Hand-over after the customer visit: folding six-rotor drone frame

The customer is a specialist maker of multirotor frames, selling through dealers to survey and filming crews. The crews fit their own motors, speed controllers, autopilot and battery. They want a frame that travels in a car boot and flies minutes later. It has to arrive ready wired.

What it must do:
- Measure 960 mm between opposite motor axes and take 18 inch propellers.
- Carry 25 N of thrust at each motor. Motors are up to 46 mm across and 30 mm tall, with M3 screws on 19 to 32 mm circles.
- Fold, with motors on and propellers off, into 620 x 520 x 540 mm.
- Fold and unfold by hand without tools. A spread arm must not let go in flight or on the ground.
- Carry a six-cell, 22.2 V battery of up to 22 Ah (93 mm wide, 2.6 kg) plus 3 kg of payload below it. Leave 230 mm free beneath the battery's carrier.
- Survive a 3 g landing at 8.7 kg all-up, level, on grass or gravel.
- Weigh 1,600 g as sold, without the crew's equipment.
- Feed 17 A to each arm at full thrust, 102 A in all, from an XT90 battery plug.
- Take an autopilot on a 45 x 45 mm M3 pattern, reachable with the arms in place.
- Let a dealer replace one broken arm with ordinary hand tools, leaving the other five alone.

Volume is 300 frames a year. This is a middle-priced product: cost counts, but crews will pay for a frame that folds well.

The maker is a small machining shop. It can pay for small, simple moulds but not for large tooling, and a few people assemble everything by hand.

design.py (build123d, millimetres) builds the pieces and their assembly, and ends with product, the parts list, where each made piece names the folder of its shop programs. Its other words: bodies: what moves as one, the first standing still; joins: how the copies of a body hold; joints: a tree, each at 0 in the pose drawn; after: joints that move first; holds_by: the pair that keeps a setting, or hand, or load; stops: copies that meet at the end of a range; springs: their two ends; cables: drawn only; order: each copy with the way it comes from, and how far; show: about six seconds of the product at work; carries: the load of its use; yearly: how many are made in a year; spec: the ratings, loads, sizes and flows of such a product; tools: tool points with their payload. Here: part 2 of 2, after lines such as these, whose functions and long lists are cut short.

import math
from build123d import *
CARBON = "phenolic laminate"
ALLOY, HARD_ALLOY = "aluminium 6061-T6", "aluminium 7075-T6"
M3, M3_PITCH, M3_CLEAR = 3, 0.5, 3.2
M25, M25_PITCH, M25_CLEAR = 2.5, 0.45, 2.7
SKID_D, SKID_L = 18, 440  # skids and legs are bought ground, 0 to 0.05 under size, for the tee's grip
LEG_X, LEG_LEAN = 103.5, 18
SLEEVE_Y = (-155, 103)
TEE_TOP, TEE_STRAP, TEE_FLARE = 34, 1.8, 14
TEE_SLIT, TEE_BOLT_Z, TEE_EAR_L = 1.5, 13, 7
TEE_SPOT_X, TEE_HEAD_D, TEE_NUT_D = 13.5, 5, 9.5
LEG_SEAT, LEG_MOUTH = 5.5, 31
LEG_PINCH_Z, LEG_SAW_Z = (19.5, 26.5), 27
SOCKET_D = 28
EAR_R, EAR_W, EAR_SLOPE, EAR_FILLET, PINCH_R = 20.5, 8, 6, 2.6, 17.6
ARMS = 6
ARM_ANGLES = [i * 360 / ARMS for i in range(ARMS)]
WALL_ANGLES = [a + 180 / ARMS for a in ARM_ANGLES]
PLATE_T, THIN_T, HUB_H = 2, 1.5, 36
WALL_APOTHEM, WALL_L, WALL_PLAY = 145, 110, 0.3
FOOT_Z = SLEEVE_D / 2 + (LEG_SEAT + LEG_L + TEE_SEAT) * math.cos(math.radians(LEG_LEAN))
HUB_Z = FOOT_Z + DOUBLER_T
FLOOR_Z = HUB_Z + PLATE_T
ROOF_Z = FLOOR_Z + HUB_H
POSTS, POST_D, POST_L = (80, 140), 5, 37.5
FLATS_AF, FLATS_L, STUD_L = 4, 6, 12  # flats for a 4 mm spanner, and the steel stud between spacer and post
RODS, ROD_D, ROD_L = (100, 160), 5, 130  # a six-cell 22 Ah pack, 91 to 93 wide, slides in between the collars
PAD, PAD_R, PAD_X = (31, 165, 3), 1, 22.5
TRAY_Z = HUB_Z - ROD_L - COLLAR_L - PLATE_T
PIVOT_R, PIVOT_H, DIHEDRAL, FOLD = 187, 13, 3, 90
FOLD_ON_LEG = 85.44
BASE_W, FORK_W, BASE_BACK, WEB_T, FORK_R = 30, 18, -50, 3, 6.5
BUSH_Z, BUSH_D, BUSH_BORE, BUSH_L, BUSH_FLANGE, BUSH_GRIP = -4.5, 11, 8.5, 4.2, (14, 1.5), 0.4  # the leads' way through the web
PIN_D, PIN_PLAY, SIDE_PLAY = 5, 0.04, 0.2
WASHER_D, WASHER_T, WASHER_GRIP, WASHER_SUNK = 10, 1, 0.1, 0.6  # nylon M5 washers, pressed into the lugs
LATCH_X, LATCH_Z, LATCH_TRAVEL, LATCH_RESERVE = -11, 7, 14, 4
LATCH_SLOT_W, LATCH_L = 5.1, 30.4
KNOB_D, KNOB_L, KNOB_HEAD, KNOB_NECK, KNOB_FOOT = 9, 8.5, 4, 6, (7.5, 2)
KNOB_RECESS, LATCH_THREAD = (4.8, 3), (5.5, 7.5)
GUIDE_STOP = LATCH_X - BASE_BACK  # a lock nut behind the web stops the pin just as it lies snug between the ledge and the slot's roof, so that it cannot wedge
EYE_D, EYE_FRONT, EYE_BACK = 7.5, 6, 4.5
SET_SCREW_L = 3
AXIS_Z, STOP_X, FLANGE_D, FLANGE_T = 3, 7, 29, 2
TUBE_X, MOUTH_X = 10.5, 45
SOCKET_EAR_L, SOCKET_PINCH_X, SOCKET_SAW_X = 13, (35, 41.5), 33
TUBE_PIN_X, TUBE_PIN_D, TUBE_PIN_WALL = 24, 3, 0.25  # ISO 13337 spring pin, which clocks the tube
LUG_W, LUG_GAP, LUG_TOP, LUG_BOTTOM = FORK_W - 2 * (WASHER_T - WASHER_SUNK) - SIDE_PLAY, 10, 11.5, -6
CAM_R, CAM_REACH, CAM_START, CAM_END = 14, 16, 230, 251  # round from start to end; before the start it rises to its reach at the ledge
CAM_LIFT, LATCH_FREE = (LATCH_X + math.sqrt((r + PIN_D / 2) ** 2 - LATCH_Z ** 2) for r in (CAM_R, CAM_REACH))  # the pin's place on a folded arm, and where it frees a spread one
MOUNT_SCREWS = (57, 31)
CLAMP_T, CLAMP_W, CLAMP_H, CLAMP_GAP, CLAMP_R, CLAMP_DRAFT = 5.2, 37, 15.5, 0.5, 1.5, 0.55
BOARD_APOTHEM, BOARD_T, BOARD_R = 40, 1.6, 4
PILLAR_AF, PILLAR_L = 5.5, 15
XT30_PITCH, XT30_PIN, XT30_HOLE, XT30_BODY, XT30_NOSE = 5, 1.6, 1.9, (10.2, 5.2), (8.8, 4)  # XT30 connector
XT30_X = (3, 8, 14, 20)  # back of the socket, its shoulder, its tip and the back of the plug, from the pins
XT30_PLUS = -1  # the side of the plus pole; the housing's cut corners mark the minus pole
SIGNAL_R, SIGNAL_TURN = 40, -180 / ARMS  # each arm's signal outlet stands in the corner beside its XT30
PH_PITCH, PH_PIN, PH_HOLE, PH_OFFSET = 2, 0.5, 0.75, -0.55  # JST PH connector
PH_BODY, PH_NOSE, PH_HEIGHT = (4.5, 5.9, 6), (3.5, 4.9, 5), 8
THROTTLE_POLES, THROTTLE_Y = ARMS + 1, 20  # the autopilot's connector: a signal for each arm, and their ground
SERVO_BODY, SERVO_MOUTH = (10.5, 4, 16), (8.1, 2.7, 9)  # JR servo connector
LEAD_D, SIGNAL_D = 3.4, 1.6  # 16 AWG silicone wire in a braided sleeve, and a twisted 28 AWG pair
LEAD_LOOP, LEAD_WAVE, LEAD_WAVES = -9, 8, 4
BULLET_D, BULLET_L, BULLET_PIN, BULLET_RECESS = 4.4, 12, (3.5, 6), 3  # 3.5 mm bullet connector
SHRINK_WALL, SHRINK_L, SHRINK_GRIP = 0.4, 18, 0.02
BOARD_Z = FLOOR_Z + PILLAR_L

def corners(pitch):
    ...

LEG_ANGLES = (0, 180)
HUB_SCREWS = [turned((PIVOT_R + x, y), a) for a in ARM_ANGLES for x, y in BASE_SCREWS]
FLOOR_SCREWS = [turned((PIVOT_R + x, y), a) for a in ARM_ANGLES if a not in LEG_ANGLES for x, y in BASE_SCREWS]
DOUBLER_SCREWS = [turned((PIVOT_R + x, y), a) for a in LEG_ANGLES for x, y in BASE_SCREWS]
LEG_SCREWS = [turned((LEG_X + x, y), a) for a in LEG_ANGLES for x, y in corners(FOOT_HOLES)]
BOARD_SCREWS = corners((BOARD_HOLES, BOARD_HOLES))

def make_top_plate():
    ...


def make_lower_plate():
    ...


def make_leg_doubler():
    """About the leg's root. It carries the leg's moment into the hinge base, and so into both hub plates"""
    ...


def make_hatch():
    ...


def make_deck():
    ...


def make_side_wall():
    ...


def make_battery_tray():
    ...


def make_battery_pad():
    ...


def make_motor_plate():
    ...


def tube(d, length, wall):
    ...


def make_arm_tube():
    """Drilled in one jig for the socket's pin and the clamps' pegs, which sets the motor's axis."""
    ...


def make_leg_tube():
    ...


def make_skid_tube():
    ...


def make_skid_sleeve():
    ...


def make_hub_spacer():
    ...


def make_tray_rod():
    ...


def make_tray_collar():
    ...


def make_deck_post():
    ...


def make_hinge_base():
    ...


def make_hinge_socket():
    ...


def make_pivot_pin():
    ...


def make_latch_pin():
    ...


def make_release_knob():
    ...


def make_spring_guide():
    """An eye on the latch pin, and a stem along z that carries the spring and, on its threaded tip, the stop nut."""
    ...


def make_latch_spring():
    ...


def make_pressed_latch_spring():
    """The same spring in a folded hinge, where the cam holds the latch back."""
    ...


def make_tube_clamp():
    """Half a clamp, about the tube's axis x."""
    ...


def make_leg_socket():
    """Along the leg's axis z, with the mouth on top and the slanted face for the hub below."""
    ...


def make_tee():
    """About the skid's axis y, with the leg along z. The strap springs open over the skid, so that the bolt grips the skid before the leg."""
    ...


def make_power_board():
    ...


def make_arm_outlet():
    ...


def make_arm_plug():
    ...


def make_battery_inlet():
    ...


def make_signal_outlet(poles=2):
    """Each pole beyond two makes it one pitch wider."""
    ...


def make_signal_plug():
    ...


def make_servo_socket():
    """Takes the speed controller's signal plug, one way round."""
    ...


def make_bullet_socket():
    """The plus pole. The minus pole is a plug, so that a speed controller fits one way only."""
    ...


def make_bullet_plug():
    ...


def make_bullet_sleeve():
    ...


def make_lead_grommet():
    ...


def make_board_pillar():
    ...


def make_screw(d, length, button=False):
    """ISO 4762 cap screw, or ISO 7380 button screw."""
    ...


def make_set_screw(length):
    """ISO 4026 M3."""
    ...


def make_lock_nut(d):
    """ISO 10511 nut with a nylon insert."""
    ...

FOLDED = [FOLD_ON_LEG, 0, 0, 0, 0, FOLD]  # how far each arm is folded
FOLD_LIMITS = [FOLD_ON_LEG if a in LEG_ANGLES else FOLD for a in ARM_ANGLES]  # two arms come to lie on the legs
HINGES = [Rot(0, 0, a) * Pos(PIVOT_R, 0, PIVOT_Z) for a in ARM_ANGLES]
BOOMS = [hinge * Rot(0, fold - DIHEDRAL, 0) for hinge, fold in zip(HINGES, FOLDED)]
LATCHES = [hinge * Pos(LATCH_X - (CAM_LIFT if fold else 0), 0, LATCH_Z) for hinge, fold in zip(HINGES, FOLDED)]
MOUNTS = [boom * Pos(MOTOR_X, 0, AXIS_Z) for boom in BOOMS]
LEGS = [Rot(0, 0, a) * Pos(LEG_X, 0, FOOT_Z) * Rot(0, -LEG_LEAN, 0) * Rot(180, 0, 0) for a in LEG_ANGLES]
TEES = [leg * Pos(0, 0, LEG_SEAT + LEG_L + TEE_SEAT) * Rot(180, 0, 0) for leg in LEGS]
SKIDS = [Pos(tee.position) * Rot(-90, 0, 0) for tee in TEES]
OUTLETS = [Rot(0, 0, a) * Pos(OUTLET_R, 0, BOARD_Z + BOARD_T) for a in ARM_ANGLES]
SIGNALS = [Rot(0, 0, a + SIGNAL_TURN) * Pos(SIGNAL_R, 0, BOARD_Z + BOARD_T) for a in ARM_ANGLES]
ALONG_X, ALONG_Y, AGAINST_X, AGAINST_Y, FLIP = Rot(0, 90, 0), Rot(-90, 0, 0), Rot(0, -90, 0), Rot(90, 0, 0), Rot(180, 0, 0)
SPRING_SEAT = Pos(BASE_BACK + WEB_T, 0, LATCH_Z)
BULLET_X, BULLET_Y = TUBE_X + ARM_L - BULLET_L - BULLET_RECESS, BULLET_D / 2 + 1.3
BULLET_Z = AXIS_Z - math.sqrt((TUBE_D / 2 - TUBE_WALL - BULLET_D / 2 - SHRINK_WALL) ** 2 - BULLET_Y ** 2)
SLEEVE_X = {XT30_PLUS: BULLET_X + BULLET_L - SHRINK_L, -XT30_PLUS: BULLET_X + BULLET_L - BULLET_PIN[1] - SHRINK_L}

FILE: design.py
SERVO_X, SERVO_Z = SLEEVE_X[-XT30_PLUS] + SHRINK_L - SERVO_BODY[2], BULLET_Z + BULLET_D / 2 + SHRINK_WALL + SERVO_BODY[1] / 2
DECK_Z = ROOF_Z + PLATE_T + POST_L

if __name__ == "__main__":
    side_wall, motor_plate, tube_clamp, battery_pad = make_side_wall(), make_motor_plate(), make_tube_clamp(), make_battery_pad()
    hinge_base, hinge_socket, pivot_pin, latch_pin = make_hinge_base(), make_hinge_socket(), make_pivot_pin(), make_latch_pin()
    release_knob, spring_guide, latch_spring, pressed_spring = make_release_knob(), make_spring_guide(), make_latch_spring(), make_pressed_latch_spring()
    arm_tube, leg_tube, skid_tube, skid_sleeve = make_arm_tube(), make_leg_tube(), make_skid_tube(), make_skid_sleeve()
    leg_socket, tee, hub_spacer, deck_post = make_leg_socket(), make_tee(), make_hub_spacer(), make_deck_post()
    tray_rod, tray_collar, board_pillar = make_tray_rod(), make_tray_collar(), make_board_pillar()
    arm_outlet, arm_plug, lead_grommet = make_arm_outlet(), make_arm_plug(), make_lead_grommet()
    bullet_socket, bullet_plug, bullet_sleeve = make_bullet_socket(), make_bullet_plug(), make_bullet_sleeve()
    signal_outlet, signal_plug, servo_socket = make_signal_outlet(), make_signal_plug(), make_servo_socket()
    leg_doubler, tube_pin = make_leg_doubler(), tube(TUBE_PIN_D, SOCKET_D, TUBE_PIN_WALL)
    plate_screw, tray_screw, doubler_screw = make_screw(M3, 8), make_screw(M3, 18), make_screw(M3, 12, button=True)
    mount_screw, pivot_screw = make_screw(M3, 40, button=True), make_screw(M3, 6, button=True)
    pinch_screw, knob_screw, tee_pinch_screw, tee_bolt = make_screw(M25, 8), make_screw(M25, 10), make_screw(M25, 12), make_screw(M25, 40)
    mount_nut, stop_nut, tee_nut = make_lock_nut(M3), make_lock_nut(M3), make_lock_nut(M25)
    set_screw, post_stud = make_set_screw(SET_SCREW_L), make_set_screw(STUD_L)
    thrust_washer, pivot_washer = tube(WASHER_D, WASHER_T, 2.35), tube(7, 0.5, 1.9)
    sides, tee_pinch = (AGAINST_Y, ALONG_Y), Pos(0, PINCH_R, TEE_TOP - TEE_EAR_L / 2)

    assembly = Compound(children=[
        Pos(0, 0, HUB_Z) * make_lower_plate(),  # Lower plate-1
        Pos(0, 0, ROOF_Z) * make_top_plate(),  # Top plate-1
        Pos(0, 0, ROOF_Z) * make_hatch(),  # Hatch-1
        Pos(0, 0, DECK_Z) * make_deck(),  # Deck-1
        Pos(0, 0, TRAY_Z) * make_battery_tray(),  # Battery tray-1
        *[Rot(0, 0, a) * Plane.YZ.location * Pos(0, FLOOR_Z + (HUB_H - WALL_PLAY) / 2, WALL_APOTHEM - THIN_T / 2) * side_wall for a in WALL_ANGLES],  # Side wall
        *[Pos(s * PAD_X, 0, TRAY_Z + PLATE_T) * battery_pad for s in (-1, 1)],  # Battery pad
        *[Pos(*p, FLOOR_Z) * hub_spacer for p in corners(POSTS)],  # Hub spacer
        *[Pos(*p, ROOF_Z + (PLATE_T + STUD_L) / 2) * post_stud for p in corners(POSTS)],  # Post stud
        *[Pos(*p, ROOF_Z + PLATE_T) * deck_post for p in corners(POSTS)],  # Deck post
        *[Pos(*p, HUB_Z - ROD_L) * tray_rod for p in corners(RODS)],  # Tray rod
        *[Pos(*p, TRAY_Z + PLATE_T) * tray_collar for p in corners(RODS)],  # Tray collar
        *[Pos(*p, TRAY_Z) * FLIP * tray_screw for p in corners(RODS)],  # Tray screw
        *[Pos(*p, ROOF_Z + PLATE_T) * plate_screw for p in HUB_SCREWS],  # Plate screw
        *[Pos(*p, HUB_Z) * FLIP * plate_screw for p in FLOOR_SCREWS + corners(POSTS)],  # Plate screw
        *[Pos(*p, FLOOR_Z) * plate_screw for p in corners(RODS)],  # Plate screw
        *[Pos(*p, DECK_Z + THIN_T) * plate_screw for p in corners(POSTS)],  # Plate screw
        *[hinge * hinge_base for hinge in HINGES],  # Hinge base
        *[hinge * Pos(BASE_BACK, 0, BUSH_Z) * ALONG_X * lead_grommet for hinge in HINGES],  # Lead grommet
        *[hinge * ALONG_Y * Pos(0, 0, -BASE_W / 2) * pivot_pin for hinge in HINGES],  # Pivot pin
        *[hinge * ALONG_Y * Pos(0, 0, BASE_W / 2) * pivot_washer for hinge in HINGES],  # Pivot washer
        *[hinge * ALONG_Y * Pos(0, 0, BASE_W / 2 + 0.5) * pivot_screw for hinge in HINGES],  # Pivot screw
        *[hinge * side * Pos(0, 0, LUG_W / 2 - WASHER_SUNK) * thrust_washer for hinge in HINGES for side in sides],  # Thrust washer
        *[hinge * SPRING_SEAT * ALONG_X * latch_spring for hinge, fold in zip(HINGES, FOLDED) if not fold],  # Latch spring
        *[hinge * SPRING_SEAT * ALONG_X * pressed_spring for hinge, fold in zip(HINGES, FOLDED) if fold],  # Pressed latch spring
        *[latch * ALONG_Y * latch_pin for latch in LATCHES],  # Latch pin
        *[latch * AGAINST_X * spring_guide for latch in LATCHES],  # Spring guide
        *[latch * AGAINST_X * Pos(0, 0, GUIDE_STOP) * stop_nut for latch in LATCHES],  # Stop nut
        *[latch * ALONG_X * Pos(0, 0, (PIN_D - PIN_PLAY) / 2 + SET_SCREW_L) * set_screw for latch in LATCHES],  # Set screw
        *[latch * side * Pos(0, 0, LATCH_L / 2) * release_knob for latch in LATCHES for side in sides],  # Release knob
        *[latch * side * Pos(0, 0, LATCH_L / 2 + KNOB_L - KNOB_RECESS[1]) * knob_screw for latch in LATCHES for side in sides],  # Knob screw
        *[boom * hinge_socket for boom in BOOMS],  # Hinge socket
        *[boom * Pos(x, EAR_W / 2, AXIS_Z - PINCH_R) * ALONG_Y * pinch_screw for boom in BOOMS for x in SOCKET_PINCH_X],  # Pinch screw
        *[boom * Pos(TUBE_X, 0, AXIS_Z) * ALONG_X * arm_tube for boom in BOOMS],  # Arm tube
        *[boom * Pos(TUBE_PIN_X, -SOCKET_D / 2, AXIS_Z) * ALONG_Y * tube_pin for boom in BOOMS],  # Tube pin
        *[mount * Pos(s * MOUNT_SCREWS[0] / 2, 0, 0) * half * tube_clamp for mount in MOUNTS for half in (Rot(), FLIP) for s in (-1, 1)],  # Tube clamp
        *[mount * half * Pos(0, 0, CLAMP_H) * motor_plate for mount in MOUNTS for half in (Rot(), FLIP)],  # Motor plate
        *[mount * Pos(*p, CLAMP_H + PLATE_T) * mount_screw for mount in MOUNTS for p in corners(MOUNT_SCREWS)],  # Mount screw
        *[mount * Pos(*p, -CLAMP_H - PLATE_T) * FLIP * mount_nut for mount in MOUNTS for p in corners(MOUNT_SCREWS)],  # Mount nut
        *[Rot(0, 0, a) * Pos(LEG_X, 0, FOOT_Z) * leg_doubler for a in LEG_ANGLES],  # Leg doubler
        *[Pos(*p, FOOT_Z) * FLIP * doubler_screw for p in DOUBLER_SCREWS],  # Doubler screw
        *[Pos(*p, FLOOR_Z) * doubler_screw for p in LEG_SCREWS],  # Doubler screw
        *[leg * leg_socket for leg in LEGS],  # Leg socket
        *[leg * Pos(PINCH_R, EAR_W / 2, z) * ALONG_Y * pinch_screw for leg in LEGS for z in LEG_PINCH_Z],  # Pinch screw
        *[leg * Pos(0, 0, LEG_SEAT) * leg_tube for leg in LEGS],  # Leg tube
        *[place * tee for place in TEES],  # Tee
        *[place * Pos(TEE_SPOT_X, 0, TEE_BOLT_Z) * ALONG_X * tee_bolt for place in TEES],  # Tee bolt
        *[place * tee_pinch * Pos(EAR_W / 2, 0, 0) * ALONG_X * tee_pinch_screw for place in TEES],  # Tee pinch screw
        *[place * seat * AGAINST_X * Rot(0, 0, 90) * tee_nut for place in TEES for seat in (Pos(-TEE_SPOT_X, 0, TEE_BOLT_Z), tee_pinch * Pos(-EAR_W / 2, 0, 0) * Rot(90, 0, 0))],  # Tee nut
        *[skid * Pos(0, 0, -SKID_L / 2) * skid_tube for skid in SKIDS],  # Skid tube
        *[skid * Pos(0, 0, y) * skid_sleeve for skid in SKIDS for y in SLEEVE_Y],  # Skid sleeve
        Pos(0, 0, BOARD_Z) * make_power_board(),  # Power board-1
        Pos(0, 0, BOARD_Z) * make_battery_inlet(),  # Battery inlet-1
        *[Pos(*p, FLOOR_Z) * board_pillar for p in BOARD_SCREWS],  # Board pillar
        *[Pos(*p, z) * way * plate_screw for z, way in ((HUB_Z, FLIP), (BOARD_Z + BOARD_T, Rot())) for p in BOARD_SCREWS],  # Plate screw
        *[place * arm_outlet for place in OUTLETS],  # Arm outlet
        *[place * arm_plug for place in OUTLETS],  # Arm plug
        *[place * signal_outlet for place in SIGNALS],  # Signal outlet
        Pos(0, THROTTLE_Y, BOARD_Z + BOARD_T) * Rot(0, 0, 90) * make_signal_outlet(THROTTLE_POLES),  # Throttle outlet-1
        *[place * signal_plug for place in SIGNALS],  # Signal plug
        *[boom * Pos(BULLET_X, XT30_PLUS * BULLET_Y, BULLET_Z) * ALONG_X * bullet_socket for boom in BOOMS],  # Bullet socket
        *[boom * Pos(BULLET_X, -XT30_PLUS * BULLET_Y, BULLET_Z) * ALONG_X * bullet_plug for boom in BOOMS],  # Bullet plug
        *[boom * Pos(x, s * BULLET_Y, BULLET_Z) * ALONG_X * bullet_sleeve for boom in BOOMS for s, x in SLEEVE_X.items()],  # Bullet sleeve
        *[boom * Pos(SERVO_X, 0, SERVO_Z) * ALONG_X * servo_socket for boom in BOOMS],  # Servo socket
    ])


# ---------------------------------------------------------------- Product
def at(place, *point):
    return [round(v, 3) for v in (place * Pos(*point)).position]


def way(place, *direction):
    return [round(v, 5) for v in (place * Pos(*direction)).position - place.position]


def span(name, first, count):
    return [f"{name}-{first + k}" for k in range(count)]


def of(i, name, each=1):
    """The copies of a piece that belong to arm or leg i."""
    return span(name, i * each + 1, each)


def put(copies, direction=None, travel=40):
    return {"put": copies, "from": direction, "travel": travel} if direction else {"put": copies}


def spring_of(i):
    alike = sum(bool(fold) == bool(FOLDED[i]) for fold in FOLDED[:i + 1])
    return f"{'Pressed latch spring' if FOLDED[i] else 'Latch spring'}-{alike}"


def bullets(i):
    """Each of the arm's two bullets with its sleeve."""
    return zip(of(i, "Bullet socket") + of(i, "Bullet plug"), of(i, "Bullet sleeve", 2))


def floor_screws(i):
    """The four screws that hold hinge i from below."""
    angle = ARM_ANGLES[i]
    if angle in LEG_ANGLES:
        return of(LEG_ANGLES.index(angle), "Doubler screw", 4)
    return of(ARMS + i - sum(leg < angle for leg in LEG_ANGLES), "Plate screw", 4)


def arm_steps(i):
    hinge, boom = HINGES[i], BOOMS[i]
    out, inward, left, right = way(hinge, 1, 0, 0), way(hinge, -1, 0, 0), way(hinge, 0, 1, 0), way(hinge, 0, -1, 0)
    along, up, down = way(boom, 1, 0, 0), way(boom, 0, 0, 1), way(boom, 0, 0, -1)
    knobs, screws, washers = of(i, "Release knob", 2), of(i, "Knob screw", 2), of(i, "Thrust washer", 2)
    clamps, plates = of(i, "Tube clamp", 4), of(i, "Motor plate", 2)
    return [put(of(i, "Hinge base")), put([spring_of(i)], out, 70), put(of(i, "Spring guide"), out, 70), put(of(i, "Stop nut"), inward), put(of(i, "Lead grommet"), inward),
            {"group": f"socket {i + 1}", "steps": [put(of(i, "Hinge socket")), put(washers[:1], right), put(washers[1:], left)]}, put([f"@socket {i + 1}"], along),
            put(of(i, "Pivot pin"), right), put(of(i, "Pivot washer"), left), put(of(i, "Pivot screw"), left),
            put(of(i, "Latch pin"), left), put(of(i, "Set screw"), out, 70),
            put(knobs[:1], right), put(screws[:1], right), put(knobs[1:], left), put(screws[1:], left),
            put(of(i, "Arm tube"), along, 50), put(of(i, "Tube pin"), left), put(of(i, "Pinch screw", 2), left),
            put(clamps[2:], down), put(clamps[:2], up), put(plates[:1], up), put(plates[1:], down),
            put(of(i, "Mount screw", 4), up, 50), put(of(i, "Mount nut", 4), down),
            *[step for bullet, sleeve in bullets(i) for step in (
                {"group": f"end of {bullet}", "steps": [put([bullet]), put([sleeve], along)]}, put([f"@end of {bullet}"], along))],
            put(of(i, "Servo socket"), along)]


def leg_steps(i):
    outer, inner = way(TEES[i], 1, 0, 0), way(TEES[i], -1, 0, 0)
    sleeves = of(i, "Skid sleeve", 2)
    return [put(of(i, "Skid tube")), put(of(i, "Tee"), [0, 1, 0], SKID_L / 2 + 30), put(sleeves[:1], [0, -1, 0], 130), put(sleeves[1:], [0, 1, 0], 180),
            put(of(i, "Leg tube"), way(TEES[i], 0, 0, 1)), put(of(i, "Tee bolt") + of(i, "Tee pinch screw"), outer, 50), put(of(i, "Tee nut", 2), inner)]


def lead_way(i, side):
    """A slack bow past the hub spacer, through the fork's back, under the pivot, over the saddle and down the tube, where waves
    let the lead's end be drawn 30 mm out of the mouth for plugging. Side 0 is the signal pair, between the power leads."""
    hinge, boom, arm = HINGES[i], BOOMS[i], f"arm {i + 1}"
    out, along = way(hinge, 1, 0, 0), way(boom, 1, 0, 0)
    close, apart, rise = side * (LEAD_D / 2 + 0.1), side * ((LEAD_D + SIGNAL_D) / 2 + 0.1), 0 if side else LEAD_D * 2 / 3
    half_wave = (min(SLEEVE_X.values()) - MOUTH_X) / (2 * LEAD_WAVES)
    return [["frame", at(hinge, math.hypot(*POSTS) / 2 - PIVOT_R, close + LEAD_LOOP, 1 + rise), out],
            *[["frame", at(hinge, BASE_BACK + x, close, BUSH_Z + rise), out] for x in (-BUSH_L, 2 * BUSH_L)],
            ["frame", at(hinge, -CAM_R, apart, BUSH_Z), out],
            [arm, at(boom, CAM_R, apart, BUSH_Z), along],
            *[[arm, at(boom, MOUTH_X + k * half_wave, side * BULLET_Y, AXIS_Z - LEAD_WAVE * (-1) ** k), along] for k in range(2 * LEAD_WAVES)]]


def power_lead(i, side):
    return {"d": LEAD_D, "finish": "red rubber" if side == XT30_PLUS else "black rubber", "through": [
        ["frame", at(OUTLETS[i], XT30_X[-1], side * XT30_PITCH / 2, XT30_BODY[1] / 2), way(HINGES[i], 1, 0, 0)], *lead_way(i, side),
        *[[f"arm {i + 1}", at(BOOMS[i], x, side * BULLET_Y, BULLET_Z), way(BOOMS[i], 1, 0, 0)] for x in (min(SLEEVE_X.values()), BULLET_X)]]}


def signal_lead(i):
    top, bend = SIGNALS[i] * Pos(PH_OFFSET, 0, PH_HEIGHT) * Rot(0, 0, -SIGNAL_TURN), 4 * SIGNAL_D
    return {"d": SIGNAL_D, "finish": "white rubber", "through": [
        ["frame", at(top, 0, 0, 0), UPWARD], ["frame", at(top, bend, 0, bend), way(top, 1, 0, 0)], *lead_way(i, 0),
        [f"arm {i + 1}", at(BOOMS[i], SERVO_X, 0, SERVO_Z), way(BOOMS[i], 1, 0, 0)]]}


def made(name, material, finish, **more):
    return {name: {"folder": name.lower().replace(" ", "_"), "material": material, "finish": finish, **more}}


def thread(start, end):
    return {"male": False, "d": M3, "pitch": M3_PITCH, "from": [0, 0, start], "to": [0, 0, end]}


def moves(joint, values):
    return {f"{joint} {i + 1}": value for i, value in enumerate(values)}


WEAVE, BLACK, RED, FOAM, DARK_STEEL = "#38383b plastic", "#1b1b1d anodised", "#c8202a anodised", "#202022 plastic", "blackened steel"
EACH_ARM, UPWARD, DOWNWARD = range(ARMS), [0, 0, 1], [0, 0, -1]
HELD_BACK = [CAM_LIFT if fold else 0 for fold in FOLDED]
ARM_PIECES = {"Hinge socket": 1, "Thrust washer": 2, "Pinch screw": 2, "Arm tube": 1, "Tube pin": 1, "Tube clamp": 4, "Motor plate": 2, "Mount screw": 4, "Mount nut": 4,
              "Bullet socket": 1, "Bullet plug": 1, "Bullet sleeve": 2, "Servo socket": 1}
LATCH_PIECES = {"Latch pin": 1, "Spring guide": 1, "Stop nut": 1, "Set screw": 1, "Release knob": 2, "Knob screw": 2}

product = {
    "name": "Folding hexacopter frame, 960 mm",
    "yearly": 300,
    "pieces": {
        **made("Lower plate", CARBON, WEAVE), **made("Top plate", CARBON, WEAVE), **made("Hatch", CARBON, WEAVE),
        **made("Deck", CARBON, WEAVE), **made("Side wall", CARBON, WEAVE), **made("Battery tray", CARBON, WEAVE),
        **made("Motor plate", CARBON, WEAVE), **made("Arm tube", CARBON, WEAVE), **made("Leg tube", CARBON, WEAVE),
        **made("Skid tube", CARBON, WEAVE), **made("Leg doubler", ALLOY, BLACK),
        **made("Hinge base", ALLOY, BLACK), **made("Hinge socket", ALLOY, BLACK), **made("Leg socket", ALLOY, BLACK), **made("Tee", ALLOY, BLACK),
        **made("Hub spacer", ALLOY, RED), **made("Deck post", ALLOY, BLACK),
        **made("Tray rod", ALLOY, BLACK), **made("Tray collar", ALLOY, BLACK),
        **made("Pivot pin", "brass C360", "brass"), **made("Latch pin", "stainless steel 420", "stainless steel"),
        **made("Release knob", ALLOY, RED), **made("Spring guide", HARD_ALLOY, BLACK),
        **made("Latch spring", "spring steel", "zinc steel"), **made("Pressed latch spring", "spring steel", "zinc steel"),  # one spring, listed at two fitted lengths
        **made("Tube clamp", "PA6-GF30", "#2a2a2d plastic"), **made("Skid sleeve", "foam", FOAM), **made("Battery pad", "foam", FOAM),
        **made("Power board", "FR4", "black plastic"),
        "Plate screw": {"bought": "ISO4762 M3x8", "finish": DARK_STEEL},
        "Tray screw": {"bought": "ISO4762 M3x18", "finish": DARK_STEEL},
        "Mount screw": {"bought": "ISO7380 M3x40", "finish": DARK_STEEL},
        "Set screw": {"bought": "ISO4026 M3x3", "finish": "stainless steel"},
        "Doubler screw": {"bought": "ISO7380 M3x12", "finish": DARK_STEEL},
        "Post stud": {"bought": "ISO4026 M3x12", "finish": DARK_STEEL},
        "Stop nut": {"bought": "ISO10511 M3", "finish": DARK_STEEL},
        "Tube pin": {"bought": "light slotted spring pin 3 x 28, ISO 13337", "material": "stainless spring steel 301", "finish": DARK_STEEL, "grams": 0.5},
        "Mount nut": {"bought": "ISO10511 M3", "finish": DARK_STEEL},
        "Pivot screw": {"bought": "ISO7380 M3x6", "finish": "stainless steel"},
        "Pivot washer": {"bought": "ISO7089 M3", "finish": "stainless steel"},
        "Thrust washer": {"bought": "NYLON M5", "finish": "black plastic"},
        "Pinch screw": {"bought": "ISO4762 M2.5x8", "finish": DARK_STEEL},
        "Knob screw": {"bought": "ISO4762 M2.5x10", "finish": DARK_STEEL},
        "Tee pinch screw": {"bought": "ISO4762 M2.5x12", "finish": DARK_STEEL},
        "Tee bolt": {"bought": "ISO4762 M2.5x40", "finish": DARK_STEEL},
        "Tee nut": {"bought": "ISO10511 M2.5", "finish": DARK_STEEL},
        "Board pillar": {"bought": "nylon hexagon pillar M3 x 15", "material": "PA6", "finish": "black plastic", "grams": 0.3, "threads": [thread(PILLAR_L, 0)]},
        "Lead grommet": {"bought": "barbed push-in rubber grommet for an 11 mm hole", "material": "rubber EPDM", "finish": "black rubber", "grams": 0.3},
        "Battery inlet": {"bought": "XT90 male connector 90 A, 120 A peak", "material": "PA6", "finish": "yellow plastic", "grams": 7},
        "Arm outlet": {"bought": "XT30PW female board connector 15 A, 30 A peak", "material": "PA6", "finish": "yellow plastic", "grams": 1.2},
        "Arm plug": {"bought": "XT30U male cable plug 15 A, 30 A peak", "material": "PA6", "finish": "yellow plastic", "grams": 0.9},
        "Bullet socket": {"bought": "3.5 mm gold bullet socket 40 A", "material": "brass C360", "finish": "gold", "grams": 0.7},
        "Bullet plug": {"bought": "3.5 mm gold bullet plug 40 A", "material": "brass C360", "finish": "gold", "grams": 0.7},
        "Signal outlet": {"bought": "JST PH two-pole board connector B2B-PH-K 2 A", "material": "PA6", "finish": "white plastic", "grams": 0.15},
        "Throttle outlet": {"bought": "JST PH seven-pole board connector B7B-PH-K 2 A", "material": "PA6", "finish": "white plastic", "grams": 0.4},
        "Signal plug": {"bought": "JST PH two-pole cable plug PHR-2 2 A", "material": "PA6", "finish": "white plastic", "grams": 0.1},
        "Servo socket": {"bought": "JR servo lead connector, shrouded, 3 A", "material": "PA6", "finish": "black plastic", "grams": 0.5},
        "Bullet sleeve": {"bought": "polyolefin heat-shrink sleeve 6 x 18", "material": "LDPE", "finish": "black plastic", "grams": 0.1},
    },
    "bodies": {
        "frame": ["Lower plate-1"],
        **{f"arm {i + 1}": [c for name, each in ARM_PIECES.items() for c in of(i, name, each)] for i in EACH_ARM},
        **{f"release {i + 1}": [c for name, each in LATCH_PIECES.items() for c in of(i, name, each)] for i in EACH_ARM},
    },
    "joins": [
        *[[*of(i, "Hinge socket"), *of(i, "Arm tube"), "clamp"] for i in EACH_ARM],
        *[[clamp, *of(i, "Arm tube"), "clamp"] for i in EACH_ARM for clamp in of(i, "Tube clamp", 4)],
        *[[*of(i, fitting), *of(i, held), "clamp"] for i in (0, 1) for fitting, held in (("Leg socket", "Leg tube"), ("Tee", "Leg tube"), ("Tee", "Skid tube"))],
        *[[sleeve, *of(i, "Skid tube"), "press"] for i in (0, 1) for sleeve in of(i, "Skid sleeve", 2)],  # stretched on
        *[[*of(i, name), *of(i, "Hinge base"), "press"] for i in EACH_ARM for name in ("Lead grommet", "Pivot pin")],
        *[[part, *of(i, "Hinge socket"), "press"] for i in EACH_ARM for part in of(i, "Thrust washer", 2) + of(i, "Tube pin")],
        *[[pad, "Battery tray-1", "glue"] for pad in span("Battery pad", 1, 2)],  # self-adhesive
        *[[part, "Power board-1", "solder"] for part in ["Battery inlet-1", "Throttle outlet-1", *span("Arm outlet", 1, ARMS), *span("Signal outlet", 1, ARMS)]],
        *[[*of(i, f"{kind} plug"), *of(i, f"{kind} outlet"), "press"] for i in EACH_ARM for kind in ("Arm", "Signal")],  # plugged by hand and held by its contacts
        *[[sleeve, bullet, "press"] for i in EACH_ARM for bullet, sleeve in bullets(i)],  # shrunk on with hot air
    ],
    "joints": [
        # The latch holds a spread arm; a folded one hangs on its stop by its own weight, with the pin on its cam
        *[{"name": f"fold {i + 1}", "type": "hinge", "on": "frame", "moves": f"arm {i + 1}", "at": at(HINGES[i], 0, 0, 0), "axis": way(HINGES[i], 0, 1, 0),
           "range": [-FOLDED[i], FOLD_LIMITS[i] - FOLDED[i]], "holds_by": [*of(i, "Latch pin"), *of(i, "Hinge socket")],
           "after": {f"latch {i + 1}": LATCH_FREE + 1 - HELD_BACK[i]}} for i in EACH_ARM],
        *[{"name": f"latch {i + 1}", "type": "slide", "on": "frame", "moves": f"release {i + 1}", "at": at(LATCHES[i], 0, 0, 0), "axis": way(HINGES[i], -1, 0, 0),
           "range": [-HELD_BACK[i], LATCH_TRAVEL - HELD_BACK[i]],
           **({"after": {f"fold {i + 1}": -FOLDED[i]}} if FOLDED[i] else {})} for i in EACH_ARM],
    ],
    "stops": [
        *[{"joint": f"fold {i + 1}", "at": -FOLDED[i], "between": [*of(i, "Hinge socket"), *of(i, "Hinge base")]} for i in EACH_ARM],
        *[{"joint": f"fold {i + 1}", "at": FOLD - FOLDED[i], "between": [*of(i, "Hinge socket"), *of(i, "Hinge base")]} for i in EACH_ARM if FOLD_LIMITS[i] == FOLD],
        *[{"joint": f"fold {i + 1}", "at": FOLD_ON_LEG - FOLDED[i], "between": [of(i, "Motor plate", 2)[1], *of(leg, "Leg tube")]} for leg, i in enumerate((0, ARMS // 2))],
        *[{"joint": f"latch {i + 1}", "at": -HELD_BACK[i], "between": [*of(i, "Stop nut"), *of(i, "Hinge base")]} for i in EACH_ARM],
        *[{"joint": f"latch {i + 1}", "at": LATCH_TRAVEL - HELD_BACK[i], "between": [*of(i, "Latch pin"), *of(i, "Hinge base")]} for i in EACH_ARM],
    ],
    "springs": [{"copy": spring_of(i), "from": ["frame", at(HINGES[i] * SPRING_SEAT, 0, 0, 0)], "to": [f"release {i + 1}", at(LATCHES[i], -EYE_BACK, 0, 0)]} for i in EACH_ARM],
    # One rail: the buyer's six-cell battery, 22.2 V, 45 A in a loaded hover and 102 A at full thrust, into the XT90 inlet J1 under the hub.
    # Pulling that plug cuts everything. There is no fuse, since one that blew would drop the aircraft.
    # J2 to J7: one XT30 outlet for each arm, 7.5 A in hover and 17 A at full thrust, pad 1 minus and pad 2 plus, as the housing is marked.
    # A red 16 AWG lead goes to the bullet socket and a black one to the bullet plug, where the speed controller fits one way only.
    # J8 to J13: each controller's throttle signal and signal ground, by a twisted pair to the servo socket at the arm's tip.
    # J14: the six throttle signals and their ground, from the autopilot by a lead that comes in the box.
    # Motors, speed controllers and the autopilot, whose power module goes into the battery's lead, are the buyer's.
    "cables": [lead for i in EACH_ARM for lead in (power_lead(i, -1), power_lead(i, 1), signal_lead(i))],
    # Each stop nut is set with the arm held up against its stop: it is backed off until the ledge has lifted the latch pin
    # against the roof of its slot, so that the arm no longer shakes, and no further.
    # Each tee's cross bolt is tightened first and its pinch screw after it, both to 0.3 N m over the lock nut's drag.
    # Each leg socket's two pinch screws are tightened in turn to 0.2 N m, with the skids set parallel.
    # The plates' cut edges are sanded, and every screw that has no lock nut takes a medium threadlocker that suits nylon.
    # The studs are locked into the hub spacers; the deck posts go onto them dry, and come off by their flats to open the hatch.
    "order": [
        put(["Lower plate-1"]),
        put(span("Leg doubler", 1, 2), DOWNWARD), put(span("Leg socket", 1, 2) + span("Tray rod", 1, 4), DOWNWARD),
        put(span("Doubler screw", 9, 8) + span("Plate screw", 45, 4), UPWARD),
        put(span("Hub spacer", 1, 4) + span("Board pillar", 1, 4), UPWARD), put(span("Plate screw", 41, 4) + span("Plate screw", 53, 4), DOWNWARD),
        put(span("Post stud", 1, 4), UPWARD),
        {"group": "board", "steps": [put(["Power board-1"]), put(span("Arm outlet", 1, ARMS) + span("Signal outlet", 1, ARMS) + ["Throttle outlet-1"], UPWARD), put(["Battery inlet-1"], DOWNWARD)]},
        put(["@board"], UPWARD, 60), put(span("Plate screw", 57, 4), UPWARD),
        *[step for i in EACH_ARM for step in (
            {"group": f"arm {i + 1}", "steps": arm_steps(i)}, put([f"@arm {i + 1}"], way(HINGES[i], 1, 0, 0), 80),
            put(floor_screws(i), DOWNWARD), put(of(i, "Arm plug"), way(HINGES[i], 1, 0, 0), 15), put(of(i, "Signal plug"), UPWARD))],
        put(span("Side wall", 1, ARMS), UPWARD, 50), put(["Top plate-1"], UPWARD), put(span("Plate screw", 1, 24), UPWARD),
        put(["Hatch-1"], UPWARD), put(span("Deck post", 1, 4), UPWARD), put(["Deck-1"], UPWARD), put(span("Plate screw", 49, 4), UPWARD),
        put(span("Tray collar", 1, 4), DOWNWARD),
        {"group": "tray", "steps": [put(["Battery tray-1"]), put(span("Battery pad", 1, 2), UPWARD)]},
        put(["@tray"], DOWNWARD), put(span("Tray screw", 1, 4), DOWNWARD),
        *[step for i in (0, 1) for step in (
            {"group": f"leg {i + 1}", "steps": leg_steps(i)}, put([f"@leg {i + 1}"], way(LEGS[i], 0, 0, 1), 50),
            put(span("Pinch screw", 2 * (ARMS + i) + 1, 2), way(LEGS[i], 0, 1, 0)))],
    ],
    "show": [
        {"move": moves("fold", [-fold for fold in FOLDED]) | moves("latch", [LATCH_FREE + 0.5 - back if back else 0 for back in HELD_BACK]), "seconds": 1.2},
        {"move": moves("latch", [-back for back in HELD_BACK]), "seconds": 0.2},
        {"move": moves("latch", [LATCH_TRAVEL * 0.7 - back for back in HELD_BACK]), "seconds": 0.7},
        {"move": moves("fold", [limit - fold for limit, fold in zip(FOLD_LIMITS, FOLDED)]), "seconds": 1.6},
        {"move": moves("latch", [CAM_LIFT - back for back in HELD_BACK]), "seconds": 0.4},
        {"move": moves("fold", [-fold for fold in FOLDED]) | moves("latch", [LATCH_FREE + 0.5 - back for back in HELD_BACK]), "seconds": 1.6},
        {"move": moves("latch", [-back for back in HELD_BACK]), "seconds": 0.3},
    ],
    "tools": [{"on": "Battery tray-1", "at": [0, 0, TRAY_Z], "payload_kg": 3}],
    "carries": [{"on": ["Battery tray-1"], "newtons": 55}],  # a 22 Ah battery and 3 kg of payload
    "spec": {"grams": 1600, "volts": 22.2,
             "loads": [*[{"on": tee, "newtons": 130, "way": UPWARD} for tee in span("Tee", 1, 2)],  # a 3 g landing at 8.7 kg
                       *[{"on": of(i, "Motor plate", 2)[0], "newtons": 25, "way": way(BOOMS[i], 0, 0, 1)} for i in EACH_ARM if not FOLDED[i]]]},  # a rotor's full thrust
}
